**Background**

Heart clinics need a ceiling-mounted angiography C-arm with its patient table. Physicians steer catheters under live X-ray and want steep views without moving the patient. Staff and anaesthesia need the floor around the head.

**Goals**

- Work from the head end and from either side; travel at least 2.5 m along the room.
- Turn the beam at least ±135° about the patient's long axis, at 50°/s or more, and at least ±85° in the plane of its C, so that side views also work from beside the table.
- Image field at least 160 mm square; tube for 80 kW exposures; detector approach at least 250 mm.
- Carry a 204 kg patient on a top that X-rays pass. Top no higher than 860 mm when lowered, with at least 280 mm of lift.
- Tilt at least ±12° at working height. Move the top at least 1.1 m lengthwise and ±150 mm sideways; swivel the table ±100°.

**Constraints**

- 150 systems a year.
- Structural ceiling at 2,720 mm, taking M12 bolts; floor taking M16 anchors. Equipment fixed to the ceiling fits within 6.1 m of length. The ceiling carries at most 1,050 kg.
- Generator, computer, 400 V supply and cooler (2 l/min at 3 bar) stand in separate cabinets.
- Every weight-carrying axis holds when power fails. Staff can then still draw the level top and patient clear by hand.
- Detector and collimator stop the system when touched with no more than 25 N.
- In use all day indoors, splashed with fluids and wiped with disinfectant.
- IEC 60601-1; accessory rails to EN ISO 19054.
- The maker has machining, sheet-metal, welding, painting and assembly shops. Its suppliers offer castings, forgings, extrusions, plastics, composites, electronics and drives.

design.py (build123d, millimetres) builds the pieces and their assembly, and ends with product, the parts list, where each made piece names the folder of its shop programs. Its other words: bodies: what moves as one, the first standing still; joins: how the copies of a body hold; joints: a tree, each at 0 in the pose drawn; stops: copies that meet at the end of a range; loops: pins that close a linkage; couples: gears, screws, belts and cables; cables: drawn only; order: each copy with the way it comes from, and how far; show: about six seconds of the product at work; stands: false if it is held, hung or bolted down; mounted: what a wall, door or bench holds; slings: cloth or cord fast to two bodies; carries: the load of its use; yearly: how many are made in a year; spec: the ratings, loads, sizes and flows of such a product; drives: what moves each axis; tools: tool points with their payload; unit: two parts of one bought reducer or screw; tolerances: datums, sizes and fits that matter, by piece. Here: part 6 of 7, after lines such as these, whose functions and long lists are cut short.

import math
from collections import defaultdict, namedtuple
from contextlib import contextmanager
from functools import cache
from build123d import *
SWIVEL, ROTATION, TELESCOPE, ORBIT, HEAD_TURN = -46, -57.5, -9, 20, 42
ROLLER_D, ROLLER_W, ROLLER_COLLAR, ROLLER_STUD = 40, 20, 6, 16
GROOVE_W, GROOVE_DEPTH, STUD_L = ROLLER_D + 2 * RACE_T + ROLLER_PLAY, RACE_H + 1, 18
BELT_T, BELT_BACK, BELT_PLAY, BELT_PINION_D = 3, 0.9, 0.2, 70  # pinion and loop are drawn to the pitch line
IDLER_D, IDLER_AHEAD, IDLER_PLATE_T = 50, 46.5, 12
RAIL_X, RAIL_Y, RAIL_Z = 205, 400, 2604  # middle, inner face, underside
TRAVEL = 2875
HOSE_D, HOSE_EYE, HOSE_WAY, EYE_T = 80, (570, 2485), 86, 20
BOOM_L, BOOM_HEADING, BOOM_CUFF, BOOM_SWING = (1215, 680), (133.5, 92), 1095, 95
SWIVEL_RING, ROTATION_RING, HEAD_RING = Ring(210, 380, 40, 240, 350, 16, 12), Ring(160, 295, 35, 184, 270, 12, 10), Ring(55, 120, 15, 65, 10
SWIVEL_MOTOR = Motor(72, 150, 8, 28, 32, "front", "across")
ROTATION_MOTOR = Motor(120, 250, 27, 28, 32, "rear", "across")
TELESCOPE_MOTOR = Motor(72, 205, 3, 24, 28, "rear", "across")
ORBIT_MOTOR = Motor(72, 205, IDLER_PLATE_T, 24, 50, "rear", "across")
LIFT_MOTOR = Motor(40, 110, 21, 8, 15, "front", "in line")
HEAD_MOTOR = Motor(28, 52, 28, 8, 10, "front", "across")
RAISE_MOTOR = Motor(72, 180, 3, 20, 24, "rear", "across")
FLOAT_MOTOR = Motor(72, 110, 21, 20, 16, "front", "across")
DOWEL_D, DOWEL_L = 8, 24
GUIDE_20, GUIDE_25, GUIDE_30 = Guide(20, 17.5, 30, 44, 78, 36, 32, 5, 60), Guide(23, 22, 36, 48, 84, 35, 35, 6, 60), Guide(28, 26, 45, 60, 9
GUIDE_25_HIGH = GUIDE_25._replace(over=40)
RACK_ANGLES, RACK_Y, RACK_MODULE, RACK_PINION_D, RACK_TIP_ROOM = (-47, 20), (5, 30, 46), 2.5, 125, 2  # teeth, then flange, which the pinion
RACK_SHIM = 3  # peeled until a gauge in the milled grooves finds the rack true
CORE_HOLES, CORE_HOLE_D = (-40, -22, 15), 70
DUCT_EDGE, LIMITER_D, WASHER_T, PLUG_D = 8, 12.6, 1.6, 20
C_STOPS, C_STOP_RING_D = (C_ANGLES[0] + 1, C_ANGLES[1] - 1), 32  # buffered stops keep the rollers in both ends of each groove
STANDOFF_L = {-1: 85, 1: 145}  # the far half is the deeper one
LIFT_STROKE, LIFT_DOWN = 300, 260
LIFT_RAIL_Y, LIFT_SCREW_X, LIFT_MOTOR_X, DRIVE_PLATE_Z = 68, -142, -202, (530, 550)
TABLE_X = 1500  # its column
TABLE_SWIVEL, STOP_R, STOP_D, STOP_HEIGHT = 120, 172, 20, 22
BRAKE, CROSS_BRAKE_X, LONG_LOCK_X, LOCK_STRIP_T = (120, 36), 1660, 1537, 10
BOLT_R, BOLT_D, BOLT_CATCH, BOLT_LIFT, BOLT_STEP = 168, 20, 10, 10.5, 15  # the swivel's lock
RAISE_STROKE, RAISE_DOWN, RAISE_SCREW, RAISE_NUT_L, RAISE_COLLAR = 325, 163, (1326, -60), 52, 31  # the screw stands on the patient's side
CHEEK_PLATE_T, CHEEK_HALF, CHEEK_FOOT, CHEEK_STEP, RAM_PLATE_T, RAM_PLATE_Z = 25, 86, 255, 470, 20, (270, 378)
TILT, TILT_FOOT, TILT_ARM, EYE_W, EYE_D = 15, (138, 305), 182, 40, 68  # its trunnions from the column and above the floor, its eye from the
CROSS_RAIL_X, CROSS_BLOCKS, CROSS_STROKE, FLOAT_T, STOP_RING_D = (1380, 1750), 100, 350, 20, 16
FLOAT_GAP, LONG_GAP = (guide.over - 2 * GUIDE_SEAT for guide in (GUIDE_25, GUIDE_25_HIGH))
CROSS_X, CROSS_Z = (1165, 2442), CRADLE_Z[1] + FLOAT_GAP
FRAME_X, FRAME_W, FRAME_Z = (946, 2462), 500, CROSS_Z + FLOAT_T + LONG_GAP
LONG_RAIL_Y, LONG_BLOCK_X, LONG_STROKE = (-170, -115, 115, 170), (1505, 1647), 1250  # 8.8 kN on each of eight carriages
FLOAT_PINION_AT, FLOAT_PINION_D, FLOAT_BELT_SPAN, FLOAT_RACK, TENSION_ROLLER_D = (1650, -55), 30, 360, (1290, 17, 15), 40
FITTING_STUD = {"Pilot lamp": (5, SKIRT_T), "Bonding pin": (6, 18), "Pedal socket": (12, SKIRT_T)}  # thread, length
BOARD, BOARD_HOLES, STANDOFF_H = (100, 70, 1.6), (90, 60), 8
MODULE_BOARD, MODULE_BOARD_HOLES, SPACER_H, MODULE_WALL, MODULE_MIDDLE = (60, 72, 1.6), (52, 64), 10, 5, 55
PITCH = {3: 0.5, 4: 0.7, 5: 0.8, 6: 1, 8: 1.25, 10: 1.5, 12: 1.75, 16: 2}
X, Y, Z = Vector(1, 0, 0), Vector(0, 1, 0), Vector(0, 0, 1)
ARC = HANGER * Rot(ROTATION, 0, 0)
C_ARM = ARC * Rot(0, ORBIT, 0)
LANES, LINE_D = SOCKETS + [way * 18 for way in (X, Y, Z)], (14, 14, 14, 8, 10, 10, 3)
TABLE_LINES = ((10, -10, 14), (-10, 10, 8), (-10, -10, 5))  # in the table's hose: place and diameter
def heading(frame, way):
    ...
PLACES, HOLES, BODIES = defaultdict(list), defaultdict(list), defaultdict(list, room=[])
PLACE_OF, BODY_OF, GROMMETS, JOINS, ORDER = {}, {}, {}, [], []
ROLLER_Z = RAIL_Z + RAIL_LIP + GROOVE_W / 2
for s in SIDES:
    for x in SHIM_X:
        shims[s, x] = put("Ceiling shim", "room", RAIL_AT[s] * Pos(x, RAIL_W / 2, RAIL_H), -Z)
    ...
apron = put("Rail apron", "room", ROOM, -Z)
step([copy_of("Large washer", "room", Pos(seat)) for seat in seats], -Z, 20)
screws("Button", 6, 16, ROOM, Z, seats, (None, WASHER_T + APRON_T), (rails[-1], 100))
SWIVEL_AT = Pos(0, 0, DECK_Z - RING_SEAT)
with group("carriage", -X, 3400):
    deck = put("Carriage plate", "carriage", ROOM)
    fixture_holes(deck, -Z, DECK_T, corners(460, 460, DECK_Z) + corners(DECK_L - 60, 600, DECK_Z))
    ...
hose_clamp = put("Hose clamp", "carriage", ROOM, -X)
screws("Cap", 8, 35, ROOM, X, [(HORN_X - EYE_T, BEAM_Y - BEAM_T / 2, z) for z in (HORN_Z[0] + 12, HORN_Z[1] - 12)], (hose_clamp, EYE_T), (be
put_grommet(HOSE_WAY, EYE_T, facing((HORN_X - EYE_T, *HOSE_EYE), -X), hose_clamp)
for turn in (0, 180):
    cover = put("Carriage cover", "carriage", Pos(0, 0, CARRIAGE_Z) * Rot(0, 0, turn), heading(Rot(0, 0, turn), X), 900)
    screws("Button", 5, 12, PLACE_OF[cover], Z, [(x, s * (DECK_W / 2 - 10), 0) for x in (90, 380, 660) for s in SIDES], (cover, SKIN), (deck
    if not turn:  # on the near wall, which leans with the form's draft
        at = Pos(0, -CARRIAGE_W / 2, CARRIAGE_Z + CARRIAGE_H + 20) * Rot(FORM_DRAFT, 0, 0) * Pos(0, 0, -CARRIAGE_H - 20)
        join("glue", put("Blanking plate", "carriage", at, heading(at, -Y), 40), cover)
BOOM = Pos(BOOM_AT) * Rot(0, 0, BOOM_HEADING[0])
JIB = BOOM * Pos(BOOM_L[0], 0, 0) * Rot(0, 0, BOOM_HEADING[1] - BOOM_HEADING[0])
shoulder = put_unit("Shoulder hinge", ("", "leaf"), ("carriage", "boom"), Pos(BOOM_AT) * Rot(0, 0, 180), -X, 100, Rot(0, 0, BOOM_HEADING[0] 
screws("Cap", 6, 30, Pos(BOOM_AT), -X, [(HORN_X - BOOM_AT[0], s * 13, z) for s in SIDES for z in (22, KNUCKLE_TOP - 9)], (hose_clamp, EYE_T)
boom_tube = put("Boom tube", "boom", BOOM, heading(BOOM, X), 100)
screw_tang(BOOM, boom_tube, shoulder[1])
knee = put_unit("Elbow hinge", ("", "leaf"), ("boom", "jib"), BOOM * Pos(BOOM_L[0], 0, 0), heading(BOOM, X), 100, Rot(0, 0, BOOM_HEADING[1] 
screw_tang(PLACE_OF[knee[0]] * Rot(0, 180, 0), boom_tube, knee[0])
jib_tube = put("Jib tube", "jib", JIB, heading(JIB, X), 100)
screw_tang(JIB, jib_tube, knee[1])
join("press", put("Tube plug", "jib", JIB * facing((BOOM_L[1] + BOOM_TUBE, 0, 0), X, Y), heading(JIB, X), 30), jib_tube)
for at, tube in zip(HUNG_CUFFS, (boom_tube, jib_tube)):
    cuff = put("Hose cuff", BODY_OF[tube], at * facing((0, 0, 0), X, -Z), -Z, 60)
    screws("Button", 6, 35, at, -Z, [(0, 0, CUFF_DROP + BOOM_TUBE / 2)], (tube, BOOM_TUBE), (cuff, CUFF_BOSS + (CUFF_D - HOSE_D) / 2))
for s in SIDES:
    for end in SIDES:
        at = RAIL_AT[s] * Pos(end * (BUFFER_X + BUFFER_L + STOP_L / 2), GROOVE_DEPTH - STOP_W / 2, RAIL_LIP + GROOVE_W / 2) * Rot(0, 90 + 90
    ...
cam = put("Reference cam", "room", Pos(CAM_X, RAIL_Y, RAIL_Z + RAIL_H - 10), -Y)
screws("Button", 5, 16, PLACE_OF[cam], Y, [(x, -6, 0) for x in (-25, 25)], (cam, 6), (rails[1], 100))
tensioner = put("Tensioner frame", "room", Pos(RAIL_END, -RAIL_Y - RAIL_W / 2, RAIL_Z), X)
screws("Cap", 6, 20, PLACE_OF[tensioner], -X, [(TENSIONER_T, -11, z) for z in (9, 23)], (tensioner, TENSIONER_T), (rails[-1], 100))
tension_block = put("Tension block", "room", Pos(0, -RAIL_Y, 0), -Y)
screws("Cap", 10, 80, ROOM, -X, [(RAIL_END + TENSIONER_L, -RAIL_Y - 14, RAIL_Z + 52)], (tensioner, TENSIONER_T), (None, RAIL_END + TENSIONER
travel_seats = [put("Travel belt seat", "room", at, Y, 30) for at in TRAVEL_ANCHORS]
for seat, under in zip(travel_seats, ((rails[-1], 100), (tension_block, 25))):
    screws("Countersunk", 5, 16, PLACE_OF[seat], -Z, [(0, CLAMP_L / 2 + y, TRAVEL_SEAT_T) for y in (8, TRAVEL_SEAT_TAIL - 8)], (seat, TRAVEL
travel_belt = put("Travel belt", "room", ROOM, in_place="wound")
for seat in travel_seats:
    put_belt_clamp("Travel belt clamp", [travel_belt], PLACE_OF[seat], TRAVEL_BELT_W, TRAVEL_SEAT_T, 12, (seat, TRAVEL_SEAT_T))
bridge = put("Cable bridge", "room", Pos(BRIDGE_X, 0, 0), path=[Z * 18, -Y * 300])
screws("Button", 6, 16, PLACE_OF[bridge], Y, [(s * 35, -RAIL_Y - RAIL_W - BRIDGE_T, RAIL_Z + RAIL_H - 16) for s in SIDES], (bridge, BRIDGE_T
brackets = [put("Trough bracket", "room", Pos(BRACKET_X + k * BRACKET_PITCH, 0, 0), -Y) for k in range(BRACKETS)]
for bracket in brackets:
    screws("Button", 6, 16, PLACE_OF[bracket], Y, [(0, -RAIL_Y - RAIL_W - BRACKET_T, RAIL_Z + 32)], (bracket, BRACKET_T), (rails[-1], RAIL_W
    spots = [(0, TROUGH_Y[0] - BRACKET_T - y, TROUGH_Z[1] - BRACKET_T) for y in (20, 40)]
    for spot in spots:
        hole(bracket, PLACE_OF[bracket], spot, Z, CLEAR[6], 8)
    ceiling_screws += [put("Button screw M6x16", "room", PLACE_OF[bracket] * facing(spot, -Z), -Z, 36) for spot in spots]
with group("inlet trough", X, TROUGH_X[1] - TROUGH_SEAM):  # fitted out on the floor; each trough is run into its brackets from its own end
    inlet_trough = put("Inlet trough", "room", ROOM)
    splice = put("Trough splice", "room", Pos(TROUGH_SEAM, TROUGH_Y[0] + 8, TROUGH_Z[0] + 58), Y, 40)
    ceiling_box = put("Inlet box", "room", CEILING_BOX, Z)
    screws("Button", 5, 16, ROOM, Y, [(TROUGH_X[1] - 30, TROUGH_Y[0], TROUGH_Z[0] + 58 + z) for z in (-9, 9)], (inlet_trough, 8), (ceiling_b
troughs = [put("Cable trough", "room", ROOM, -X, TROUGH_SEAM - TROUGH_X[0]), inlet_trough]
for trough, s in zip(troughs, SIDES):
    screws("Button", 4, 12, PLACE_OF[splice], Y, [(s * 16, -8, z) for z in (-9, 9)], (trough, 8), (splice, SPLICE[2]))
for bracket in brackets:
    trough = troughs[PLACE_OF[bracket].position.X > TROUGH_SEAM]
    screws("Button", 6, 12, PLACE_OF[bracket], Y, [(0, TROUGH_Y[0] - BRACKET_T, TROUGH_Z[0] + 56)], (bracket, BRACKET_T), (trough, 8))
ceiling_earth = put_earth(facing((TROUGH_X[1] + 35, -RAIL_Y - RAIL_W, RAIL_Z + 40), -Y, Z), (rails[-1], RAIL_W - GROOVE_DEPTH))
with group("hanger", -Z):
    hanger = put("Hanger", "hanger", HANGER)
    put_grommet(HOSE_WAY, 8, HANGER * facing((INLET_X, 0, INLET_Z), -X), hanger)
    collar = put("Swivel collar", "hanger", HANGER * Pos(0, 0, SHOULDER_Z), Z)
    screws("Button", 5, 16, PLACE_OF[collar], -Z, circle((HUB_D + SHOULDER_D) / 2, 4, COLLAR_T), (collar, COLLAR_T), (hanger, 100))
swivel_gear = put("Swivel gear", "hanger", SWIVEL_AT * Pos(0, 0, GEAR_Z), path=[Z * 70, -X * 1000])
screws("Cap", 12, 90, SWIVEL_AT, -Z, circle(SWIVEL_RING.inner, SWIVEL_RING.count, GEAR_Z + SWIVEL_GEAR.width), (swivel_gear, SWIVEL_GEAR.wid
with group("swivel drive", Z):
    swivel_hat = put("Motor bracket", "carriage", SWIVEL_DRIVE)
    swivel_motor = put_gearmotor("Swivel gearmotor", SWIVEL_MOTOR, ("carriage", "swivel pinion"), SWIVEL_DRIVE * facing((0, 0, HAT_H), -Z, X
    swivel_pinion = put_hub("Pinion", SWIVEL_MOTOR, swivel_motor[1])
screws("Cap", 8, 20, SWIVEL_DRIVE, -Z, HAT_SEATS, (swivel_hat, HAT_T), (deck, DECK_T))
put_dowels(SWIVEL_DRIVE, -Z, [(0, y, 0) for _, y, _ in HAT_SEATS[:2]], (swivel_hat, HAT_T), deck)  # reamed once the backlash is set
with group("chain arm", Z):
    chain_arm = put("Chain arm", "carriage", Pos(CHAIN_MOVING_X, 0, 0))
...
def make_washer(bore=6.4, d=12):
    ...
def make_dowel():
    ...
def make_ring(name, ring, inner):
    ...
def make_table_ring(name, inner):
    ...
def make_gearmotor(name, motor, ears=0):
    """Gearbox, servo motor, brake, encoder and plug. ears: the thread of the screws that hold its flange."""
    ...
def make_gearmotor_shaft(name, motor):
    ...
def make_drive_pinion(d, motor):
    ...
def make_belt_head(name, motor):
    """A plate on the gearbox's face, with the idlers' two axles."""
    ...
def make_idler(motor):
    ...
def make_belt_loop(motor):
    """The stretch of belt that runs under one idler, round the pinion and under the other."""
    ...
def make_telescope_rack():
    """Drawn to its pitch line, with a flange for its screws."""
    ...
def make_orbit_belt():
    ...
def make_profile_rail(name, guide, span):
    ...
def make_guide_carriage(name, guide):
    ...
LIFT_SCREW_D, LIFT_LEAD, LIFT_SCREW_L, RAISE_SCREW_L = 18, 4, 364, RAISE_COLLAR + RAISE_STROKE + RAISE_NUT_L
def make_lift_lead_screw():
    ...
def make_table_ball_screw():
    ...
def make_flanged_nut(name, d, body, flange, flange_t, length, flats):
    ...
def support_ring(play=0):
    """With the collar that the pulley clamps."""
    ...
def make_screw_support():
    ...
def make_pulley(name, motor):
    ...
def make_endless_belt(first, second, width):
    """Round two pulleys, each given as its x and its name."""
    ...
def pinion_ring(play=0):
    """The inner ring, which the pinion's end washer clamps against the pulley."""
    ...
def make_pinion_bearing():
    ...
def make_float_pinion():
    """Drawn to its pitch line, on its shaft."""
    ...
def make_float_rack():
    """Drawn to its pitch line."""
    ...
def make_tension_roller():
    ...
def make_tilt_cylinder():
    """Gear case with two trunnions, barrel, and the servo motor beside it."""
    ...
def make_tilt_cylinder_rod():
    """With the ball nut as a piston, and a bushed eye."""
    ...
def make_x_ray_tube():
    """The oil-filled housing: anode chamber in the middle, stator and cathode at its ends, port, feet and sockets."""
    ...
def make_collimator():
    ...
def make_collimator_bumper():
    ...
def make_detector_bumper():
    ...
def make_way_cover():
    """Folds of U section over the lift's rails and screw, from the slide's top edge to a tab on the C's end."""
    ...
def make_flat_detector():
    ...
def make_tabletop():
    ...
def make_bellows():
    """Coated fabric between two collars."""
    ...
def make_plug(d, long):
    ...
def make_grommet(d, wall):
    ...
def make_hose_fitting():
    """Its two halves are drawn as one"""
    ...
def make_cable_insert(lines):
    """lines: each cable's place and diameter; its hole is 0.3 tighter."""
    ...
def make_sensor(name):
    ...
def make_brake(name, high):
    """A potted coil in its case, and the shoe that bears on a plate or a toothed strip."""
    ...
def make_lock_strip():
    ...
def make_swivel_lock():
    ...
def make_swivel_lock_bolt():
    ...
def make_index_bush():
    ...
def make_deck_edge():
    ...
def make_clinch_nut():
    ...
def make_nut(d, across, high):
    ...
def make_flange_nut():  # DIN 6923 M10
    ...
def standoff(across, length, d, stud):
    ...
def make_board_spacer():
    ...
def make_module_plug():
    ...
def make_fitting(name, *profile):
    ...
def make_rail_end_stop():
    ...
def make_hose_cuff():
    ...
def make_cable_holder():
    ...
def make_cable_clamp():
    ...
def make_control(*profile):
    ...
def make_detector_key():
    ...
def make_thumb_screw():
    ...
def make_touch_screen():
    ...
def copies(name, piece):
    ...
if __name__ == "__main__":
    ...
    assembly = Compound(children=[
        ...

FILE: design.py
        *copies("Spring washer", make_washer(6.1, 11.8)),  # Spring washer
        *copies("Hanger", make_hanger()),  # Hanger
        *copies("Swivel collar", make_swivel_collar()),  # Swivel collar
        *copies("Swivel gear", make_swivel_gear()),  # Swivel gear
        *copies("Swivel gearmotor", make_gearmotor("Swivel gearmotor", SWIVEL_MOTOR, 6)),  # Swivel gearmotor
        *copies("Swivel gearmotor shaft", make_gearmotor_shaft("Swivel gearmotor shaft", SWIVEL_MOTOR)),  # Swivel gearmotor shaft
        *copies("Pinion", make_pinion()),  # Pinion
        *copies("Arm panel", make_arm_panel()),  # Arm panel
        *copies("Column panel", make_column_panel()),  # Column panel
        *copies("Hanger lining", make_hanger_lining()),  # Hanger lining
        *copies("Rotation bearing outer ring", make_ring("Rotation bearing outer ring", ROTATION_RING, False)),  # Rotation bearing outer ring
        *copies("Rotation bearing inner ring", make_ring("Rotation bearing inner ring", ROTATION_RING, True)),  # Rotation bearing inner ring
        *copies("Arc", make_arc()),  # Arc
        *copies("Arc race", make_arc_race()),  # Arc race
        *copies("Rack shim", turned((6.4, 0), (14, 0), (14, RACK_SHIM), (6.4, RACK_SHIM))),  # Rack shim
        *copies("Telescope rack", make_telescope_rack()),  # Telescope rack
        *copies("Hole plug 70", make_plug(CORE_HOLE_D, 10)),  # Hole plug 70
        *copies("Rotation gear", make_rotation_gear()),  # Rotation gear
        *copies("Foot plate", make_foot_plate()),  # Foot plate
        *copies("Rotation gearmotor", make_gearmotor("Rotation gearmotor", ROTATION_MOTOR)),  # Rotation gearmotor
        *copies("Rotation gearmotor shaft", make_gearmotor_shaft("Rotation gearmotor shaft", ROTATION_MOTOR)),  # Rotation gearmotor shaft
        *copies("Board hatch", make_board_hatch()),  # Board hatch
        *copies("Hose elbow", make_hose_elbow()),  # Hose elbow
        *copies("Hose fitting", make_hose_fitting()),  # Hose fitting
        *copies("Cable insert", make_cable_insert([(at.X, at.Y, d) for at, d in zip(LANES, LINE_D)])),  # Cable insert
        *copies("C track", make_c_track()),  # C track
        *copies("C race", make_c_race()),  # C race
        *copies("C box", make_c_box()),  # C box
        *copies("Tube seat", make_tube_seat()),  # Tube seat
        *copies("C end cap", make_c_end_cap()),  # C end cap
        *copies("Orbit stop ring", bushing(C_STOP_RING_D, STOP_D - 0.4, (0, STOP_HEIGHT))),  # Orbit stop ring
        *copies("Flange nut", make_flange_nut()),  # Flange nut
        *copies("Orbit belt", make_orbit_belt()),  # Orbit belt
        *copies("Belt seat", make_belt_seat()),  # Belt seat
        *copies("Belt clamp", make_belt_clamp()),  # Belt clamp
        *copies("Cable outlet", make_cable_outlet()),  # Cable outlet
        *copies("X-ray tube", make_x_ray_tube()),  # X-ray tube
        *copies("Tube plate", make_tube_plate()),  # Tube plate
        *copies("Grommet 14x12", make_grommet(*GROMMETS["Grommet 14x12"])),  # Grommet 14x12
        *copies("Head bearing outer ring", make_ring("Head bearing outer ring", HEAD_RING, False)),  # Head bearing outer ring
        *copies("Head bearing inner ring", make_ring("Head bearing inner ring", HEAD_RING, True)),  # Head bearing inner ring
        *copies("Head gearmotor", make_gearmotor("Head gearmotor", HEAD_MOTOR, 3)),  # Head gearmotor
        *copies("Head gearmotor shaft", make_gearmotor_shaft("Head gearmotor shaft", HEAD_MOTOR)),  # Head gearmotor shaft
        *copies("Head pinion", make_head_pinion()),  # Head pinion
        *copies("Small shaft washer", make_small_shaft_washer()),  # Small shaft washer
        *copies("Head gear", make_head_gear()),  # Head gear
        *copies("Collimator", make_collimator()),  # Collimator
        *copies("Proximity sensor", make_sensor("Proximity sensor")),  # Proximity sensor
        *copies("Collimator bumper", make_collimator_bumper()),  # Collimator bumper
        *copies("Near standoff", standoff(8, STANDOFF_L[-1], 5, 8)),  # Near standoff
        *copies("Near tube cover", make_near_tube_cover()),  # Near tube cover
        *copies("Far standoff", standoff(8, STANDOFF_L[1], 5, 8)),  # Far standoff
        *copies("Far tube cover", make_far_tube_cover()),  # Far tube cover
        *copies("Collimator cover", make_collimator_cover()),  # Collimator cover
        *copies("Lift housing", make_lift_housing()),  # Lift housing
        *copies("Hole plug 20", make_plug(PLUG_D, 6)),  # Hole plug 20
        *copies("Lift drive plate", make_lift_drive_plate()),  # Lift drive plate
        *copies("Screw support", make_screw_support()),  # Screw support
        *copies("Screw support inner ring", support_ring()),  # Screw support inner ring
        *copies("Lift lead screw", make_lift_lead_screw()),  # Lift lead screw
        *copies("Lift lead nut", make_flanged_nut("Lift lead nut", LIFT_SCREW_D, 28, 48, 10, 42, 40)),  # Lift lead nut
        *copies("Nut arm", make_nut_arm()),  # Nut arm
        *copies("Lift motor", make_gearmotor("Lift motor", LIFT_MOTOR, 4)),  # Lift motor
        *copies("Lift motor shaft", make_gearmotor_shaft("Lift motor shaft", LIFT_MOTOR)),  # Lift motor shaft
        *copies("Screw pulley", make_pulley("Screw pulley", LIFT_MOTOR)),  # Screw pulley
        *copies("Motor pulley", make_pulley("Motor pulley", LIFT_MOTOR)),  # Motor pulley
        *copies("Lift belt", make_endless_belt((LIFT_SCREW_X, "Screw pulley"), (LIFT_MOTOR_X, "Motor pulley"), 9)),  # Lift belt
        *copies("Lift rail", make_profile_rail("Lift rail", GUIDE_20, LIFT_SPAN)),  # Lift rail
        *copies("Lift carriage", make_guide_carriage("Lift carriage", GUIDE_20)),  # Lift carriage
        *copies("Lift slide", make_lift_slide()),  # Lift slide
        *copies("Grommet 28x12", make_grommet(*GROMMETS["Grommet 28x12"])),  # Grommet 28x12
        *copies("Detector plate", make_detector_plate()),  # Detector plate
        *copies("Flat detector", make_flat_detector()),  # Flat detector
        *copies("Detector cover", make_detector_cover()),  # Detector cover
        *copies("Detector key", make_detector_key()),  # Detector key
        *copies("Detector bumper", make_detector_bumper()),  # Detector bumper
        *copies("Detector guard", make_detector_guard()),  # Detector guard
        *copies("Cable clamp", make_cable_clamp()),  # Cable clamp
        *copies("Way cover", make_way_cover()),  # Way cover
        *copies("Slide cover", make_slide_cover()),  # Slide cover
        *copies("Detector grip", make_detector_grip()),  # Detector grip
        *copies("Slider half", make_slider_half()),  # Slider half
        *copies("Orbit gearmotor", make_gearmotor("Orbit gearmotor", ORBIT_MOTOR)),  # Orbit gearmotor
        *copies("Orbit gearmotor shaft", make_gearmotor_shaft("Orbit gearmotor shaft", ORBIT_MOTOR)),  # Orbit gearmotor shaft
        *copies("Orbit belt head", make_belt_head("Orbit belt head", ORBIT_MOTOR)),  # Orbit belt head
        *copies("Orbit idler", make_idler(ORBIT_MOTOR)),  # Orbit idler
        *copies("Orbit pinion", make_drive_pinion(BELT_PINION_D, ORBIT_MOTOR)),  # Orbit pinion
        *copies("Orbit belt loop", make_belt_loop(ORBIT_MOTOR)),  # Orbit belt loop
        *copies("Dowel", make_dowel()),  # Dowel
        *copies("Telescope gearmotor", make_gearmotor("Telescope gearmotor", TELESCOPE_MOTOR)),  # Telescope gearmotor
        *copies("Telescope gearmotor shaft", make_gearmotor_shaft("Telescope gearmotor shaft", TELESCOPE_MOTOR)),  # Telescope gearmotor shaft
        *copies("Telescope pinion", make_drive_pinion(RACK_PINION_D, TELESCOPE_MOTOR)),  # Telescope pinion
        *copies("Duct spacer", make_duct_spacer()),  # Duct spacer
        *copies("Slider cover", make_slider_cover()),  # Slider cover
        *copies("Slider duct", make_slider_duct()),  # Slider duct
        *copies("Large washer", make_washer(d=18)),  # Large washer
        *copies("Floor plate", make_floor_plate()),  # Floor plate
        *copies("Index bush", make_index_bush()),  # Index bush
        *copies("Table bearing inner ring", make_table_ring("Table bearing inner ring", True)),  # Table bearing inner ring
        *copies("Table bearing outer ring", make_table_ring("Table bearing outer ring", False)),  # Table bearing outer ring
        *copies("Stop sleeve", make_stop_sleeve()),  # Stop sleeve
        *copies("Floor cover", make_floor_cover()),  # Floor cover
        *copies("Column base", make_column_base()),  # Column base
        *copies("Column", make_column()),  # Column
        *copies("Column rail", make_profile_rail("Column rail", GUIDE_30, RAISE_RAIL_L - 16)),  # Column rail
        *copies("Guide carriage", make_guide_carriage("Guide carriage", GUIDE_25)),  # Guide carriage
        *copies("Long carriage", make_guide_carriage("Long carriage", GUIDE_25_HIGH)),  # Long carriage
        *copies("Column carriage", make_guide_carriage("Column carriage", GUIDE_30)),  # Column carriage
        *copies("Panel post", make_panel_post()),  # Panel post
        *copies("Swivel lock", make_swivel_lock()),  # Swivel lock
        *copies("Swivel lock bolt", make_swivel_lock_bolt()),  # Swivel lock bolt
        *copies("Table lift gearmotor", make_gearmotor("Table lift gearmotor", RAISE_MOTOR)),  # Table lift gearmotor
        *copies("Table lift gearmotor shaft", make_gearmotor_shaft("Table lift gearmotor shaft", RAISE_MOTOR)),  # Table lift gearmotor shaft
        *copies("Grommet 14x20", make_grommet(*GROMMETS["Grommet 14x20"])),  # Grommet 14x20
        *copies("Table ball screw", make_table_ball_screw()),  # Table ball screw
        *copies("Table ball nut", make_flanged_nut("Table ball nut", 32, 50, 80, 12, RAISE_NUT_L, 65)),  # Table ball nut
        *copies("Set screw", make_set_screw()),  # Set screw
        *copies("Ram plate", make_ram_plate()),  # Ram plate
        *copies("Near cheek", make_near_cheek()),  # Near cheek
        *copies("Far cheek", make_far_cheek()),  # Far cheek
        *copies("Nut bracket", make_nut_bracket()),  # Nut bracket
        *copies("Pivot pin", make_pivot_pin()),  # Pivot pin
        *copies("Tilt cylinder", make_tilt_cylinder()),  # Tilt cylinder
        *copies("Tilt cylinder rod", make_tilt_cylinder_rod()),  # Tilt cylinder rod
        *copies("Pivot lug", make_pivot_lug()),  # Pivot lug
        *copies("Pivot bush", make_pivot_bush()),  # Pivot bush
        *copies("Tilt lug", make_tilt_lug()),  # Tilt lug
        *copies("Tilt pin", make_tilt_pin()),  # Tilt pin
        *copies("Cradle plate", make_cradle_plate()),  # Cradle plate
        *copies("Rear panel", make_rear_panel()),  # Rear panel
        *copies("Clinch nut", make_clinch_nut()),  # Clinch nut
        *copies("Hose socket", make_hose_socket()),  # Hose socket
        *copies("Table cable insert", make_cable_insert(TABLE_LINES)),  # Table cable insert
        *copies("Hood floor", make_hood_floor()),  # Hood floor
        *copies("Front panel", make_front_panel()),  # Front panel
        *copies("Rear hood", make_rear_hood()),  # Rear hood
        *copies("Front hood", make_front_hood()),  # Front hood
        *copies("Bellows", make_bellows()),  # Bellows
        *copies("Cross rail", make_profile_rail("Cross rail", GUIDE_25, CROSS_SPAN)),  # Cross rail
        *copies("Stop ring", bushing(STOP_RING_D, 9.6, (0, 6))),  # Stop ring
        *copies("Cross plate", make_cross_plate()),  # Cross plate
        *copies("Grommet 28x20", make_grommet(*GROMMETS["Grommet 28x20"])),  # Grommet 28x20
        *copies("Cross brake", make_brake("Cross brake", FLOAT_GAP)),  # Cross brake
        *copies("Long lock", make_brake("Long lock", LONG_GAP - LOCK_STRIP_T)),  # Long lock
        *copies("Washer", make_washer()),  # Washer
        *copies("Pinion bearing", make_pinion_bearing()),  # Pinion bearing
        *copies("Pinion bearing inner ring", pinion_ring()),  # Pinion bearing inner ring
        *copies("Float pinion", make_float_pinion()),  # Float pinion
        *copies("Float pulley", make_pulley("Float pulley", FLOAT_MOTOR)),  # Float pulley
        *copies("Pulley washer", make_pulley_washer()),  # Pulley washer
        *copies("Float gearmotor", make_gearmotor("Float gearmotor", FLOAT_MOTOR, 6)),  # Float gearmotor
        *copies("Float gearmotor shaft", make_gearmotor_shaft("Float gearmotor shaft", FLOAT_MOTOR)),  # Float gearmotor shaft
        *copies("Float belt", make_endless_belt((FLOAT_BELT_SPAN, "Float pulley"), (0, "Float pulley"), FLOAT_MOTOR.hub - 1)),  # Float belt
        *copies("Tension roller", make_tension_roller()),  # Tension roller
        *copies("Board cover", make_board_cover()),  # Board cover
        *copies("Deck cover", make_deck_cover()),  # Deck cover
        *copies("Deck edge", make_deck_edge()),  # Deck edge
        *copies("Grommet 48x3", make_grommet(*GROMMETS["Grommet 48x3"])),  # Grommet 48x3
        *copies("Front skirt", make_front_skirt()),  # Front skirt
        *copies("Rear skirt", make_rear_skirt()),  # Rear skirt
        *copies("Pilot lamp", make_fitting("Pilot lamp", (8, 0), (7, 2), (0, 2))),  # Pilot lamp
        *copies("Bonding pin", make_fitting("Bonding pin", (14, 0), (14, 3), (6, 3), (6, 15, 1), (0, 15))),  # Bonding pin
        *copies("Earth nut", make_nut(6, 10, 5.2)),  # Earth nut
        *copies("Pedal socket", make_fitting("Pedal socket", (30, 0), (30, 3), (24, 4), (24, 10), (18, 10), (18, 3), (0, 3))),  # Pedal socket
        *copies("Rail spacer", make_rail_spacer()),  # Rail spacer
        *copies("Short accessory rail", make_short_accessory_rail()),  # Short accessory rail
        *copies("Frame plate", make_frame_plate()),  # Frame plate
        *copies("Long rail", make_profile_rail("Long rail", GUIDE_25, LONG_SPAN)),  # Long rail
        *copies("Lock strip", make_lock_strip()),  # Lock strip
        *copies("Float rack", make_float_rack()),  # Float rack
        *copies("Tabletop", make_tabletop()),  # Tabletop
        *copies("Side beam", make_side_beam()),  # Side beam
        *copies("Accessory rail", make_accessory_rail()),  # Accessory rail
        *copies("Rail end stop", make_rail_end_stop()),  # Rail end stop
        *copies("Frame end cover", make_frame_end_cover()),  # Frame end cover
        *copies("Mattress", make_mattress()),  # Mattress
        *copies("Cable holder", make_cable_holder()),  # Cable holder
        *copies("Lock nut", make_nut(12, 18, 6)),  # Lock nut
        *copies("Stick module", make_stick_module()),  # Stick module
        *copies("Joystick", make_control((40, 0), (30, 22), (26, 50), (40, 70, 20), (40, 96, 8), (0, 96))),  # Joystick
        *copies("Module board", make_module_board()),  # Module board
        *copies("Board spacer", make_board_spacer()),  # Board spacer
        *copies("Module plug", make_module_plug()),  # Module plug
        *copies("Grommet 14x5", make_grommet(*GROMMETS["Grommet 14x5"])),  # Grommet 14x5
        *copies("Module cap", make_module_cap()),  # Module cap
        *copies("Thumb screw", make_thumb_screw()),  # Thumb screw
        *copies("Long module", make_long_module()),  # Long module
        *copies("Touch screen", make_touch_screen()),  # Touch screen
        *copies("Middle module", make_middle_module()),  # Middle module
        *copies("Thumb stick", make_control((20, 0), (8, 14), (8, 30), (14, 36), (14, 52, 4), (0, 52))),  # Thumb stick
        *copies("Short module", make_short_module()),  # Short module
        *copies("Stop button", make_control((24, 0), (24, 6), (28, 6), (28, 16, 4), (0, 16))),  # Stop button
        *copies("Float knob", make_control((44, 0), (40, 14), (30, 30), (58, 44, 6), (58, 76, 14), (0, 76))),  # Float knob
        *copies("Hose cuff", make_hose_cuff()),  # Hose cuff
        *copies("Button screw M3x6", make_screw("Button", 3, 6)),  # Button screw M3x6
        *copies("Button screw M3x10", make_screw("Button", 3, 10)),  # Button screw M3x10
        *copies("Button screw M4x6", make_screw("Button", 4, 6)),  # Button screw M4x6
        *copies("Button screw M4x8", make_screw("Button", 4, 8)),  # Button screw M4x8
        *copies("Button screw M4x10", make_screw("Button", 4, 10)),  # Button screw M4x10
        *copies("Button screw M4x12", make_screw("Button", 4, 12)),  # Button screw M4x12
        *copies("Button screw M5x12", make_screw("Button", 5, 12)),  # Button screw M5x12
        *copies("Button screw M5x16", make_screw("Button", 5, 16)),  # Button screw M5x16
        *copies("Button screw M6x12", make_screw("Button", 6, 12)),  # Button screw M6x12
        *copies("Button screw M6x16", make_screw("Button", 6, 16)),  # Button screw M6x16
        *copies("Button screw M6x20", make_screw("Button", 6, 20)),  # Button screw M6x20
        *copies("Button screw M6x35", make_screw("Button", 6, 35)),  # Button screw M6x35
        *copies("Button screw M8x20", make_screw("Button", 8, 20)),  # Button screw M8x20
        *copies("Button screw M10x40", make_screw("Button", 10, 40)),  # Button screw M10x40
        *copies("Button screw M10x45", make_screw("Button", 10, 45)),  # Button screw M10x45
        *copies("Button screw M10x100", make_screw("Button", 10, 100)),  # Button screw M10x100
        *copies("Cap screw M3x16", make_screw("Cap", 3, 16)),  # Cap screw M3x16
        *copies("Cap screw M4x20", make_screw("Cap", 4, 20)),  # Cap screw M4x20
        *copies("Cap screw M4x40", make_screw("Cap", 4, 40)),  # Cap screw M4x40
        *copies("Cap screw M5x12", make_screw("Cap", 5, 12)),  # Cap screw M5x12
        *copies("Cap screw M5x20", make_screw("Cap", 5, 20)),  # Cap screw M5x20
        *copies("Cap screw M5x30", make_screw("Cap", 5, 30)),  # Cap screw M5x30
        *copies("Cap screw M5x35", make_screw("Cap", 5, 35)),  # Cap screw M5x35
        *copies("Cap screw M6x12", make_screw("Cap", 6, 12)),  # Cap screw M6x12
        *copies("Cap screw M6x16", make_screw("Cap", 6, 16)),  # Cap screw M6x16
        *copies("Cap screw M6x20", make_screw("Cap", 6, 20)),  # Cap screw M6x20
        *copies("Cap screw M6x25", make_screw("Cap", 6, 25)),  # Cap screw M6x25
        *copies("Cap screw M6x30", make_screw("Cap", 6, 30)),  # Cap screw M6x30
        *copies("Cap screw M6x35", make_screw("Cap", 6, 35)),  # Cap screw M6x35
        *copies("Cap screw M6x50", make_screw("Cap", 6, 50)),  # Cap screw M6x50
        *copies("Cap screw M6x60", make_screw("Cap", 6, 60)),  # Cap screw M6x60
        *copies("Cap screw M8x20", make_screw("Cap", 8, 20)),  # Cap screw M8x20
        *copies("Cap screw M8x30", make_screw("Cap", 8, 30)),  # Cap screw M8x30
        *copies("Cap screw M8x35", make_screw("Cap", 8, 35)),  # Cap screw M8x35
        *copies("Cap screw M10x25", make_screw("Cap", 10, 25)),  # Cap screw M10x25
        *copies("Cap screw M10x35", make_screw("Cap", 10, 35)),  # Cap screw M10x35
        *copies("Cap screw M10x40", make_screw("Cap", 10, 40)),  # Cap screw M10x40
        *copies("Cap screw M10x80", make_screw("Cap", 10, 80)),  # Cap screw M10x80
        *copies("Cap screw M10x140", make_screw("Cap", 10, 140)),  # Cap screw M10x140
        *copies("Cap screw M12x45", make_screw("Cap", 12, 45)),  # Cap screw M12x45
        *copies("Cap screw M12x90", make_screw("Cap", 12, 90)),  # Cap screw M12x90
        *copies("Cap screw M12x150", make_screw("Cap", 12, 150)),  # Cap screw M12x150
        *copies("Countersunk screw M4x10", make_screw("Countersunk", 4, 10)),  # Countersunk screw M4x10
        *copies("Countersunk screw M5x12", make_screw("Countersunk", 5, 12)),  # Countersunk screw M5x12
        *copies("Countersunk screw M5x16", make_screw("Countersunk", 5, 16)),  # Countersunk screw M5x16
        *copies("Countersunk screw M5x20", make_screw("Countersunk", 5, 20)),  # Countersunk screw M5x20
        *copies("Countersunk screw M6x20", make_screw("Countersunk", 6, 20)),  # Countersunk screw M6x20
        *copies("Countersunk screw M6x35", make_screw("Countersunk", 6, 35)),  # Countersunk screw M6x35
    ])

# ---------------------------------------------------------------- The product

WHITE, GREY, DARK, ZINC = "#f1f1f0 paint", "#9a9b9d paint", "#3a3b3d paint", "zinc steel"
WHITE_PLASTIC, BLACK_PLASTIC, ALU = "#f1f1f0 plastic", "#1c1c1e plastic", "aluminium"
STEEL, STRONG, GEAR_STEEL, SHEET = "mild steel S235", "structural steel S355", "alloy steel 42CrMo4", "steel DC01"
EXTRUDED, PLATE, CAST, THIN = "aluminium 6063-T6", "aluminium 6061-T6", "aluminium A356", "aluminium 5052-H32"

MADE = [
    (EXTRUDED, WHITE, "Ceiling rail, Rail apron, Cable trough, Inlet trough, C track, C box, Side beam, Short module, Stick module, Middle module, Long module"),
    ("steel C45", "bright steel", "Rail track, End track"),
    ("steel C45", "grey steel", "Arc race, C race"),
    (EXTRUDED, ALU, "Belt seat"),
    (PLATE, ALU, "End stop, Tube seat, Tube plate, Detector plate, Lift drive plate, Nut arm, Lift slide, Duct spacer, Rail spacer, Trough splice, Panel post"),
    (PLATE, WHITE, "Ceiling shim, Swivel collar, Board hatch, Hose clamp, C end cap, Front skirt, Rear skirt, Hose socket, Hood floor"),
    (THIN, WHITE, "Arm panel, Column panel, Chain tray"),
    (THIN, "#8b8c8e paint", "Hanger lining"),
    (CAST, WHITE, "Hanger, Arc, Slider half, Lift housing"),
    (STRONG, GREY, "Carriage plate, Carriage beam, Floor plate, Column base, Column, Near cheek, Far cheek, Ram plate, Nut bracket, Pivot pin"),
    (STRONG, DARK, "Cradle plate, Pivot lug, Tilt lug"),
    (STRONG, "#d4d5d6 paint", "Cross plate, Frame plate"),
    (STEEL, WHITE, "Trough bracket, Tensioner frame, Foot plate, Cable bridge, Boom tube, Jib tube"),
    (STRONG, ZINC, "Motor bracket, Chain arm, Belt clamp, Travel belt clamp"),
    (STEEL, ZINC, "Stop sleeve, Shaft washer, Pulley washer, Small shaft washer"),
    (STEEL, "blackened steel", "Tension block, Reference cam"),
    (SHEET, WHITE, "Rear panel, Front panel, Rear hood, Front hood, Deck cover"),
    (GEAR_STEEL, "blackened steel", "Swivel gear, Rotation gear, Pinion, Head gear, Head pinion, Tilt pin"),
    ("stainless steel 304", "stainless steel", "Accessory rail, Short accessory rail"),
    ("phosphor bronze", "bronze", "Pivot bush"),
    ("ABS", WHITE_PLASTIC, "Carriage cover, Blanking plate, Slider cover, Near tube cover, Far tube cover, Collimator cover, Slide cover, Detector guard, Detector cover, Frame end cover, Board cover"),
    ("ABS", "#b4b5b7 plastic", "Floor cover"),
    ("ABS", "#55565a plastic", "Module cap"),
    ("HDPE", WHITE_PLASTIC, "Slider duct"),
    ("PA12", WHITE, "Hose elbow, Cable outlet"),
    ("PA12", GREY, "Detector grip"),
    ("rubber EPDM", "black rubber", "Rail plug"),
    ("foam", "#5c5d5f plastic", "Mattress"),
    ("FR4", "green", "Node board, Module board"),
]

BELT, SERVO = "#e6e6e4 plastic", "with amplifier, spring brake and encoder"
# What is sold as one unit: its name, then each part's name, material, finish and grams
BOUGHT = {
    "combined track roller 40 x 20 with side roller, both set by eccentrics, stud M16, 9 kN": [("Track roller", "bearing steel", "ground steel", 240)],
    "bolted crossed roller bearing 210 x 380 x 43, sealed, static 281 kN": [("Swivel bearing outer ring", "bearing steel", "ground steel", 11900), ("Swivel bearing inner ring", "bearing steel", "ground steel", 10100)],
    "bolted crossed roller bearing 160 x 295 x 38, sealed, static 173 kN": [("Rotation bearing outer ring", "bearing steel", "ground steel", 6700), ("Rotation bearing inner ring", "bearing steel", "ground steel", 5900)],
    "bolted crossed roller bearing 160 x 295 x 36, sealed, static 173 kN": [("Table bearing outer ring", "bearing steel", "ground steel", 6900), ("Table bearing inner ring", "bearing steel", "ground steel", 5200)],
    "bolted crossed roller bearing 55 x 120 x 18, sealed, static 29.5 kN": [("Head bearing outer ring", "bearing steel", "ground steel", 590), ("Head bearing inner ring", "bearing steel", "ground steel", 470)],
    f"servo gearmotor 400 W, 70:1, 80 N m, its brake 28 N m, {SERVO}": [("Travel gearmotor", "steel", DARK, 5200), ("Travel gearmotor shaft", "steel", "ground steel", 480)],
    f"servo gearmotor 200 W, 320:1, 150 N m, {SERVO}": [("Swivel gearmotor", "steel", DARK, 4600), ("Swivel gearmotor shaft", "steel", "ground steel", 580)],
    f"servo gearmotor 1500 W, 90:1, 400 N m, {SERVO}, two dowel holes 8 H7": [("Rotation gearmotor", "steel", DARK, 18500), ("Rotation gearmotor shaft", "steel", "ground steel", 1600)],
    f"servo gearmotor 750 W, 50:1, 112 N m, {SERVO}": [("Telescope gearmotor", "steel", DARK, 5900), ("Telescope gearmotor shaft", "steel", "ground steel", 450)],
    f"servo gearmotor 750 W, 25:1, 56 N m, {SERVO}": [("Orbit gearmotor", "steel", DARK, 5700), ("Orbit gearmotor shaft", "steel", "ground steel", 560)],
    f"servo motor 150 W, 0.48 N m, {SERVO}": [("Lift motor", "steel", DARK, 950), ("Lift motor shaft", "steel", "ground steel", 70)],
    "servo gearmotor 24 V 30 W, worm 270:1, 4 N m, with encoder and amplifier with two-channel safe torque off": [("Head gearmotor", "steel", DARK, 290), ("Head gearmotor shaft", "steel", "ground steel", 35)],
    f"servo gearmotor 750 W, 6:1, 13 N m, thrust bearing 20 kN, {SERVO}": [("Table lift gearmotor", "steel", DARK, 5200), ("Table lift gearmotor shaft", "steel", "ground steel", 390)],
    f"electric cylinder 32 kN, stroke 95, on trunnions: ball screw 32 x 10 with safety nut, gears 50:1, servo motor 750 W, {SERVO}": [("Tilt cylinder", "steel", DARK, 19000), ("Tilt cylinder rod", "steel", "ground steel", 4200)],
    f"servo gearmotor 400 W, 25:1, 28 N m, runs back by hand, {SERVO}; the brake, 24 V 8 W, has a lead of its own": [("Float gearmotor", "steel", DARK, 4400), ("Float gearmotor shaft", "steel", "ground steel", 330)],
    "belt rack set: open AT5 belt 25 wide with steel cords, omega head and pinion, 1050 N at the teeth, 1750 N in the cords": [
        ("Travel belt", "TPU", BELT, 425), ("Travel belt loop", "TPU", BELT, 22), ("Travel belt head", "steel", ZINC, 2000), ("Travel idler", "steel", "bright steel", 300), ("Travel pinion", "steel", "bright steel", 630)],
    "belt rack set: two open AT5 belts 25 wide with steel cords, omega head with tensioning eccentrics and pinion, 1050 N each at the teeth": [
        ("Orbit belt", "TPU", BELT, 280), ("Orbit belt loop", "TPU", BELT, 45), ("Orbit belt head", "steel", ZINC, 1050), ("Orbit idler", "steel", "bright steel", 620), ("Orbit pinion", "steel", "bright steel", 1250)],
    "curved rack module 2.5, 25 wide, rolled to radius 1187, and pinion of 50 teeth": [("Telescope rack", "steel", "grey steel", 3650), ("Telescope pinion", "steel", "grey steel", 2500)],
    "laminated shim washer 16.2 x 28 x 2, peeled to fit in steps of 0.05": [("Roller shim", "stainless steel", "stainless steel", 3.2)],
    "diamond locating pin 8 x 24, hardened: shank 8 m6 x 12, head 7.94 with two lands of 1.6": [("Diamond pin", "steel", "ground steel", 7.6)],
    "laminated shim washer 6.4 x 14 x 6, peeled to fit": [("Rack shim", "stainless steel", "stainless steel", 2.9)],
    "toothed clamp plate for an AT5 belt 25 wide, 90 x 49 x 6, twelve teeth": [("Travel belt seat", "steel", ZINC, 180)],
    "hardened rack module 1.5, 17 x 15 x 1290, and keyed pinion shaft of 20 teeth": [("Float rack", "steel", "grey steel", 2500), ("Float pinion", "steel", "grey steel", 190)],
    "flanged unit with two angular ball bearings, bore 20": [("Pinion bearing", "steel", "blackened steel", 300), ("Pinion bearing inner ring", "bearing steel", "ground steel", 130)],
    "timing pulley HTD 5M, 40 teeth, bore 20, keyed": [("Float pulley", "aluminium", ALU, 120)],
    "timing belt round-tooth 5 mm, 15 wide, carbon cords, endless, 920 long, 1 kN": [("Float belt", "rubber", "black rubber", 40)],
    "tension roller 40 x 16 on an eccentric, stud M8": [("Tension roller", "steel", ZINC, 150)],
    "profile rail and carriage 20, long, 21.2 kN": [("Lift rail", "bearing steel", "ground steel", 890), ("Lift carriage", "bearing steel", "grey steel", 390)],
    "profile rail and carriage 25, low, 26.5 kN": [("Cross rail", "bearing steel", "ground steel", 1800), ("Guide carriage", "bearing steel", "grey steel", 470)],
    "profile rail and carriage 25, high, 26.5 kN": [("Long rail", "bearing steel", "ground steel", 4820), ("Long carriage", "bearing steel", "grey steel", 540)],
    "profile rail and carriage 30, 38.7 kN": [("Column rail", "bearing steel", "ground steel", 2410), ("Column carriage", "bearing steel", "grey steel", 880)],
    "self-locking lead screw Tr18 x 4 and bronze nut with safety nut": [("Lift lead screw", "steel", "bright steel", 620), ("Lift lead nut", "bronze", "bronze", 210)],

    "ball screw and nut with safety nut 32 x 5, 19 kN": [("Table ball screw", "bearing steel", "bright steel", 2750), ("Table ball nut", "bearing steel", "grey steel", 720)],
    "flanged fixed bearing unit for feed screws, bore 12": [("Screw support", "steel", "blackened steel", 170), ("Screw support inner ring", "bearing steel", "ground steel", 45)],
    "timing pulley HTD 3M, 48 teeth, bore 8, keyed": [("Screw pulley", "aluminium", ALU, 64)],
    "timing pulley HTD 3M, 20 teeth, bore 8, keyed": [("Motor pulley", "steel", "bright steel", 27)],
    "timing belt round-tooth 3 mm, 9 wide, endless, 225 long": [("Lift belt", "rubber", "black rubber", 6)],
    "X-ray tube assembly 125 kV 100 kW, 140 mm rotating anode, oil-filled, water-cooled, with thermal switch and sockets for 24 mm plugs, dowel holes left undersize": [("X-ray tube", "aluminium", GREY, 36000)],
    "motorised collimator with copper filters and dose chamber, 24 V, with inputs for its safety edge and collision sensor": [("Collimator", "aluminium", "#6f7073 paint", 14000)],
    "flat X-ray detector 20 x 20 cm, field 177 square, with scatter grid, 24 V, water-cooled, 2.5 Gbit/s by glass fibre, with inputs for keys, safety edge and collision sensor": [("Flat detector", "aluminium", "#6f7073 paint", 10000)],
    "safety edge 24 V, hollow rubber 20 high, made up as a frame 249 x 249: opens at 20 N from any side, gives 8 mm along its axis and 12 across": [("Detector bumper", "rubber", "#8f9092 rubber", 140)],
    "safety edge 24 V, hollow rubber 20 high, made up as a ring 104 with four M3 nuts: opens at 20 N from any side, gives 8 mm along its axis and 12 across": [("Collimator bumper", "rubber", "#8f9092 rubber", 50)],
    "safety edge 24 V, hollow rubber 20 high, made up as a bumper 480 x 40: opens at 20 N, gives 8 mm": [("Deck edge", "rubber", "#8f9092 rubber", 150)],
    "capacitive collision sensor 24 V, with an electrode foil that lines a cover, range 80 mm": [("Proximity sensor", "PBT", BLACK_PLASTIC, 30)],  # the foil isn't drawn
    "folded way cover of coated fabric, U section 186 x 37, 17 folds 12 deep, 40 to 340 long": [("Way cover", "fabric", "#d4d5d6 fabric", 60)],
    "carbon-fibre sandwich tabletop 2800 x 450 with threaded inserts, for 250 kg": [("Tabletop", "carbon fibre", "#111112 plastic", 22000)],
    "bellows of coated fabric with hook-and-loop collars, 13 folds 24 deep": [("Bellows", "fabric", "#7c7d80 fabric", 2900)],
    "rubber buffer 18 x 30, stud M6": [("Buffer", "rubber", "black rubber", 14)],
    **{f"rubber hole plug {d}": [(f"Hole plug {d}", "rubber", "#f1f1f0 rubber", grams)] for d, grams in ((CORE_HOLE_D, 45), (PLUG_D, 2))},
    **{f"rubber grommet for a {d} mm hole, {wall} long" + ", split, ribbed for an 80 mm corrugated hose" * (d == HOSE_WAY): [(name, "rubber", "#8f9092 rubber", round(d * (wall + 3) / 130, 1))] for name, (d, wall) in GROMMETS.items()},
    "split rubber cable entry 48, a cord grip for seven cables": [("Cable insert", "rubber", "black rubber", 8)],
    "split rubber cable entry 48, a cord grip for three cables": [("Table cable insert", "rubber", "black rubber", 11)],
    "split fitting for an 80 mm corrugated hose, ribbed, for a 95 socket, with three M4 inserts": [("Hose fitting", "PA6", WHITE_PLASTIC, 105)],
    "swing-arm hinge with foot, for 25 x 2 square tube: 150 N m across, return spring, friction washer, stops at 95 degrees": [("Shoulder hinge", "steel", WHITE, 800), ("Shoulder hinge leaf", "steel", WHITE, 650)],
    "swing-arm hinge for two 25 x 2 square tubes: 40 N m across, return spring, friction washer, stops at 95 degrees": [("Elbow hinge", "steel", WHITE, 400), ("Elbow hinge leaf", "steel", WHITE, 400)],
    "ribbed plug for 25 x 2 square tube": [("Tube plug", "LDPE", WHITE_PLASTIC, 5)],
    "bare ring terminal 6 mm2, M6": [("Earth lug", "copper", "tin", 2.1)],
    "spring lock washer M6, DIN 127 B, 6.1 x 11.8 x 1.6": [("Spring washer", "steel", ZINC, 0.9)],
    "large washer ISO7093 M6, 18 x 1.6": [("Large washer", "steel", ZINC, 2.8)],
    "rubber stop ring 10 x 16 x 6": [("Stop ring", "rubber", "black rubber", 1)],
    "rubber stop ring 20 x 32 x 22, 90 Shore A": [("Orbit stop ring", "rubber", "black rubber", 13)],
    "flange nut M10, smooth, class 8, zinc plated, DIN 6923": [("Flange nut", "steel", ZINC, 13)],
    "connector box: supply inlet with fuses, 400 V 16 A and 24 V 6 A, with keyed power and data sockets": [("Connector box", "aluminium", GREY, 450)],
    "inlet box: two 75 kV cable joints in oil, fused 400 V 16 A and 24 V 6 A, keyed data and fibre sockets, two water couplings": [("Inlet box", "aluminium", GREY, 4200)],
    "end brackets with cord grips for an energy chain 56 x 56, radius 100": [("Fixed chain end", "PA6", BLACK_PLASTIC, 80), ("Moving chain end", "PA6", BLACK_PLASTIC, 130)],
    "split cuff for an 80 mm hose, with thumb screw and an M6 boss": [("Hose cuff", "PA6", WHITE_PLASTIC, 100)],
    "rubber plug body 76 x 24 with cord grip, for a 14 mm hole": [("Module plug", "rubber", "black rubber", 28)],
    "pilot lamp 24 V, green, stud M5": [("Pilot lamp", "PC", "#2f9e5a plastic", 1)],
    "equipotential bonding pin DIN 42801, stud M6 x 18": [("Bonding pin", "brass", "nickel", 9)],
    "socket for the foot switch, 24 V, stud M12": [("Pedal socket", "brass", "nickel", 36)],
    "end stop for an accessory rail, stud M5": [("Rail end stop", "PA6", BLACK_PLASTIC, 8)],
    "absolute position reader 24 V for code tape at 5 to 35 mm, with end-of-range output": [("Position sensor", "PBT", BLACK_PLASTIC, 18)],  # the tapes stuck on gears and tracks aren't drawn
    "permanent-magnet bar brake 24 V 8 W, 120 x 36 x 34, holds 450 N without power": [("Cross brake", "steel", ZINC, 1100)],
    # Top and patient pull with 950 N at full tilt
    "rack brake: toothed strip and spring-applied toothed shoe, lifted by 24 V 14 W, holds 4 kN": [("Long lock", "steel", ZINC, 800), ("Lock strip", "steel", "grey steel", 2300)],
    "index bolt 20 x 10 with a cone of 10 degrees, in a play-free ball guide, spring-applied, drawn by a solenoid 24 V 8 W, 18 kN across, dowel holes left undersize": [("Swivel lock", "steel", ZINC, 1000), ("Swivel lock bolt", "steel", "ground steel", 70)],
    "hardened index bush 24 x 12 with a cone of 10 degrees, for a 20 bolt": [("Index bush", "bearing steel", "ground steel", 16)],
    "hexagon standoff M3 x 8, male and female": [("Board standoff", "brass", "brass", 2)],
    "hexagon spacer M3 x 10, threaded through": [("Board spacer", "brass", "brass", 1.6)],
    **{f"hexagon standoff M5 x {length}, male and female": [(COVER_STANDOFFS[s], "steel", ZINC, round(0.42 * length))] for s, length in STANDOFF_L.items()},
    "rubber-lined cable clamp for two 10 mm hoses, on a post, stud M5": [("Cable clamp", "steel", ZINC, 22)],
    "cable holder on a post, stud M8": [("Cable holder", "stainless steel", "stainless steel", 260)],
    "knurled thumb screw M6 x 36": [("Thumb screw", "steel", BLACK_PLASTIC, 16)],
    "palm knob with brake release switch and two force axes, 5 V, stud M12": [("Float knob", "ABS", WHITE_PLASTIC, 110)],
    "joystick, two Hall axes and a hold-to-run key, 5 V, stud M12": [("Joystick", "ABS", WHITE_PLASTIC, 90)],
    "thumb joystick, two Hall axes, 5 V, stud M12": [("Thumb stick", "ABS", WHITE_PLASTIC, 20)],
    "emergency stop button, two opening contacts, 24 V 2 A, stud M12": [("Stop button", "PA6", "#b3122b plastic", 25)],
    "rocker key for the detector lift, 24 V, sealed, stem 12": [("Detector key", "PBT", "#55565a plastic", 12)],
    "touch screen module 190 x 70, 24 V, RS-485": [("Touch screen", "glass", "#55565a plastic", 190)],
}


def thread(d, start, end, male=False):
    return {"male": male, "d": d, "pitch": PITCH[d], "from": start, "to": end}


def stud(d, length):
    return thread(d, (0, 0, 0), (0, 0, -length), True)


STUDS = {"Track roller": [stud(ROLLER_STUD, STUD_L)], "Buffer": [stud(6, 12)], "Cable holder": [stud(8, 10)], "Cable clamp": [stud(5, 8)], "Thumb screw": [thread(6, (0, 0, 0), (0, 0, 36), True)],
         "Board standoff": [stud(3, 6), thread(3, (0, 0, STANDOFF_H), (0, 0, 2))], **{COVER_STANDOFFS[s]: [stud(5, 8), thread(5, (0, 0, length), (0, 0, length - 12))] for s, length in STANDOFF_L.items()},
         "Board spacer": [thread(3, (0, 0, 0), (0, 0, SPACER_H))], "Tension roller": [stud(8, 12)], "Rail end stop": [stud(5, 10)], **{name: [stud(*size)] for name, size in FITTING_STUD.items()},
         "Flange nut": [thread(10, (0, 0, 0), (0, 0, 10))], **{name: [stud(12, 12)] for name in ("Float knob", "Joystick", "Thumb stick", "Stop button")}}
PIECES = {name: {"folder": name.lower().replace(" ", "_"), "material": material, "finish": finish} for material, finish, names in MADE for name in names.split(", ")}
for sold_as, parts in BOUGHT.items():
    for name, material, finish, grams in parts:
        threads = STUDS.get(name) or [thread(h.tap, h.at, h.at + h.way * h.tap_depth) for h in HOLES[name] if h.tap]
        PIECES[name] = {"bought": sold_as, "material": material, "finish": finish, "grams": grams, **({"threads": threads} if threads else {})}
PIECES |= {name: {"bought": size, "finish": finish} for name, size, finish in (("Set screw", "ISO4026 M6x10", "blackened steel"), ("Washer", "ISO7089 M6", ZINC),
           ("Dowel", f"ISO2338 {DOWEL_D}x{DOWEL_L}", "ground steel"), ("Clinch nut", "CLINCH M4", ZINC), ("Lock nut", "ISO4035 M12", ZINC), ("Earth nut", "ISO4032 M6", ZINC))}
SCREW_STANDARDS = {"Cap": "ISO4762", "Button": "ISO7380", "Countersunk": "ISO10642"}
for name in PLACES:
    kind, _, size = name.partition(" screw M")
    if size:
        PIECES[name] = {"bought": f"{SCREW_STANDARDS[kind]} M{size}", "finish": ZINC}


def hinge(name, on, moves, frame, way=Z, limits=None, **words):
    return {"name": name, "type": "hinge", "on": on, "moves": moves, "at": frame.position, "axis": heading(frame, way), **({"range": limits} if limits else {}), **words}


def sliding(name, on, moves, frame, way, limits, **words):
    return {**hinge(name, on, moves, frame, way, limits, **words), "type": "slide"}


def rotor(motor):
    """A gearmotor's output shaft, on a hinge of its own."""
    return hinge(BODY_OF[motor[1]], BODY_OF[motor[0]], BODY_OF[motor[1]], PLACE_OF[motor[1]])


def geared(joint, motor, gear, pinion, copies):
    """An outer mesh: the pinion turns against its wheel."""
    way = heading(PLACE_OF[motor[1]], Z).dot(next(j["axis"] for j in JOINTS if j["name"] == joint))
    return {"follows": BODY_OF[motor[1]], "drive": joint, "ratio": -round(way) * gear.teeth / pinion.teeth, "between": copies}


def racked(joint, motor, ratio, copies):
    return {"follows": BODY_OF[motor[1]], "drive": joint, "ratio": ratio, "between": copies, "unit": True}


def wrapped(joint, motor, ratio, pinion, idlers, belt):
    """The pinion pulls on the belt, whose back turns the idlers; the couples name that chain from its other end"""
    rolling = [{"follows": BODY_OF[idler], "drive": joint, "ratio": ratio, "between": [idler, belt], "unit": True} for idler in idlers]
    return [*rolling, racked(BODY_OF[idlers[0]], motor, -IDLER_D / BELT_PINION_D, [pinion, idlers[0]])]


def drive(joint, motor, rated, peak, speed, brake=True):
    return {"joint": joint, "by": motor, "rated": rated, "peak": peak, "speed": speed, "brake": brake}


TRAVEL_RANGE = [RAIL_X - TRAVEL / 2, RAIL_X + TRAVEL / 2]
BOOM_RANGE, JIB_RANGE = ([end + straight - drawn for end in about(2 * BOOM_SWING)] for straight, drawn in zip((180, BOOM_HEADING[0]), BOOM_HEADING))
# The stand passes the table with its C level and to one side; the table makes its long moves with the stand parked
ASIDE, PARKED = {"swivel": -90 - SWIVEL, "rotation": -90 - ROTATION, "table lift": -RAISE_DOWN}, {"travel": TRAVEL_RANGE[0]}

JOINTS = [
    sliding("travel", "room", "carriage", Pos(0, 0, ROLLER_Z), X, TRAVEL_RANGE, after=ASIDE),
    hinge("swivel", "carriage", "hanger", SWIVEL_AT, Z, [-135 - SWIVEL, 135 - SWIVEL]),
    hinge("rotation", "hanger", "arc", ROTATION_AT, Z, [-180 - ROTATION, 150 - ROTATION]),
    hinge("telescope", "arc", "slider", ARC, Y, [-33 - TELESCOPE, 7 - TELESCOPE]),
    hinge("orbit", "slider", "C", ARC, Y, [-70 - ORBIT + TELESCOPE, 87 - ORBIT + TELESCOPE]),
    sliding("detector lift", "C", "slide", C_ARM * Pos(SLIDE_X, 0, LIFT_BLOCK_Z), Z, [-LIFT_DOWN, LIFT_STROKE - LIFT_DOWN]),
    hinge("detector turn", "slide", "detector", PLACE_OF[detector_plate], -Z, [-135 - HEAD_TURN, 135 - HEAD_TURN]),
    hinge("collimator turn", "C", "collimator", PLACE_OF[tube_plate], Z, [-135 - HEAD_TURN, 135 - HEAD_TURN]),
    hinge("table swivel", "room", "pedestal", TABLE_AT, Z, about(2 * TABLE_SWIVEL), holds_by=[swivel_lock[1], index_bushes[0]], after={"swivel lock": BOLT_LIFT}),
    sliding("swivel lock", "pedestal", "bolt", PLACE_OF[swivel_lock[1]], -Z, [0, BOLT_LIFT]),
    sliding("table lift", "pedestal", "ram", Pos(TABLE_X, 0, CHEEK_FOOT), Z, [-RAISE_DOWN, RAISE_STROKE - RAISE_DOWN], after=PARKED),
    hinge("table tilt", "ram", "cradle", PIVOT, Z, about(2 * TILT), after=PARKED),
    hinge("tilt trunnion", "ram", "tilt cylinder", CYLINDER, X),
    sliding("tilt stroke", "tilt cylinder", "tilt rod", CYLINDER, Z, TILT_STROKE, after=PARKED),
    sliding("lateral float", "cradle", "cross slide", Pos(TABLE_X, 0, CROSS_Z), Y, about(CROSS_STROKE), holds_by=[cross_brake, cradle]),
    sliding("lengthwise float", "cross slide", "top", Pos(TABLE_X, 0, FRAME_Z), X, [LONG_BACK - LONG_STROKE, LONG_BACK], holds_by=[long_lock, lock_strip], after=PARKED),
    hinge("lift screw", "C", "lift screw", SCREW_AT),
    hinge("float pinion", "cross slide", "float pinion", FLOAT_PINION),
    hinge("boom", "carriage", "boom", BOOM, Z, BOOM_RANGE, holds_by=shoulder),  # the hose draws both links round
    hinge("jib", "boom", "jib", JIB, Z, JIB_RANGE, holds_by=knee),
    *[hinge(BODY_OF[idler], body, BODY_OF[idler], PLACE_OF[idler]) for body, idlers in (("carriage", travel_idlers), ("slider", orbit_idlers)) for idler in idlers],
    *map(rotor, (travel_motor, swivel_motor, rotation_motor, *orbit_motors.values(), lift_motor, detector_motor, collimator_motor, raise_motor, float_motor)),
]

# Supply. The cabinets hold generator, image computer, power supplies, safety relay and water cooler; their lines end at the stand's inlet box
# and the table's connector box, which carry the fuses.
#   High voltage: generator, 125 kV, 1 A at most -> anode cable (with the anode drive and thermal switch) and cathode cable -> X-ray tube.
#   Image: detector -> glass fibre, 2.5 Gbit/s -> inlet box -> image computer.
#   Drive power: 400 V DC, 16 A, with earth, 24 V, both safe-torque-off channels and the drive bus in one hybrid cable, looped from amplifier to
#     amplifier; each sits in its gearmotor with its encoder, two inputs and brake output, and lifts its brake from that 24 V.
#     Stand: travel, swivel, rotation, orbit, telescope, detector lift. Table: lift, tilt; the lengthwise float on a line of its own.
#     Their inputs: the orbit's and telescope's sensors, the table swivel's (at the lift), the lengthwise float's and the deck's safety edge.
#     Both safe-torque-off channels go on from the detector lift to the detector's and the collimator's gearmotors, in a cable each.
#   Earth: the hybrid cable takes it through each gearmotor's masked seat to carriage, hanger and slider, and wires with lugs take it to the rails,
#     the arc, the C, and to pedestal, ram, cradle, cross slide and top, so that no bearing or guide lies in its way.
#     Each bonding pin and each side beam has a wire of its own; the accessory rails are screwed to masked seats on those beams and the pins' skirts.
#   24 V, 6 A, backed by a battery: a bus cable with RS-485 and the stop loop, looped through the fused node boards.
#     Carriage board: travel and swivel sensors. Foot board: rotation sensor.
#     Slide board: lift sensor; detector with its keys, safety edge and collision sensor; the detector's gearmotor on the bus spur.
#     The collimator with its safety edge and collision sensor hangs on the same cable, and so does its gearmotor, whose inputs take the tube covers' two sensors.
#     Table board: lateral sensor, the swivel's lock, the two floats' brakes and the float gearmotor's; one module lead on its bus plug, the other on its spur.
#     A board in each module reads its sticks or knob, and passes the bus on to the screen and the next module.
#   Stop: the two contacts of both red buttons lie in two loops of 50 mA to the safety relay, which opens the 400 V contactor and both
#     safe-torque-off channels of all eleven drives. Link plugs close the loops where a module has no button, and at the end of each chain.
#     A collision sensor slows the heads to 30 mm/s from 80 mm off, from which they stop in 1.5 mm; close up, it stops them.
#     A safety edge stops every axis, and then allows only the way back.
#   Tilt: the table tilts about the isocentre, and the lift rises with it; tilted, it goes no lower than keeps top and skirts 50 clear of floor and pedestal.
#   Floats: the palm knob frees them only while the table is level; tilted, the top moves by its gearmotor alone, and the rack brake falls in if
#     its sensor and encoder disagree. After a stop or a power cut, the knob still frees the level floats, the gearmotor's brake and the swivel from the battery.
# Water, 2 l/min at 3 bar, of which 43 m of hose 10 x 7 lose 0.8: cooler -> detector -> tube -> cooler
# Cores share one sheath, and plugs and ties aren't drawn
# The four hoses are corrugated and the energy chain has links; they are drawn smooth
HOSE, LEAD, POWER, SIGNAL = "#9b9c9e plastic", "#e4e4e2 plastic", "#d9772b plastic", "#4b4c4f plastic"
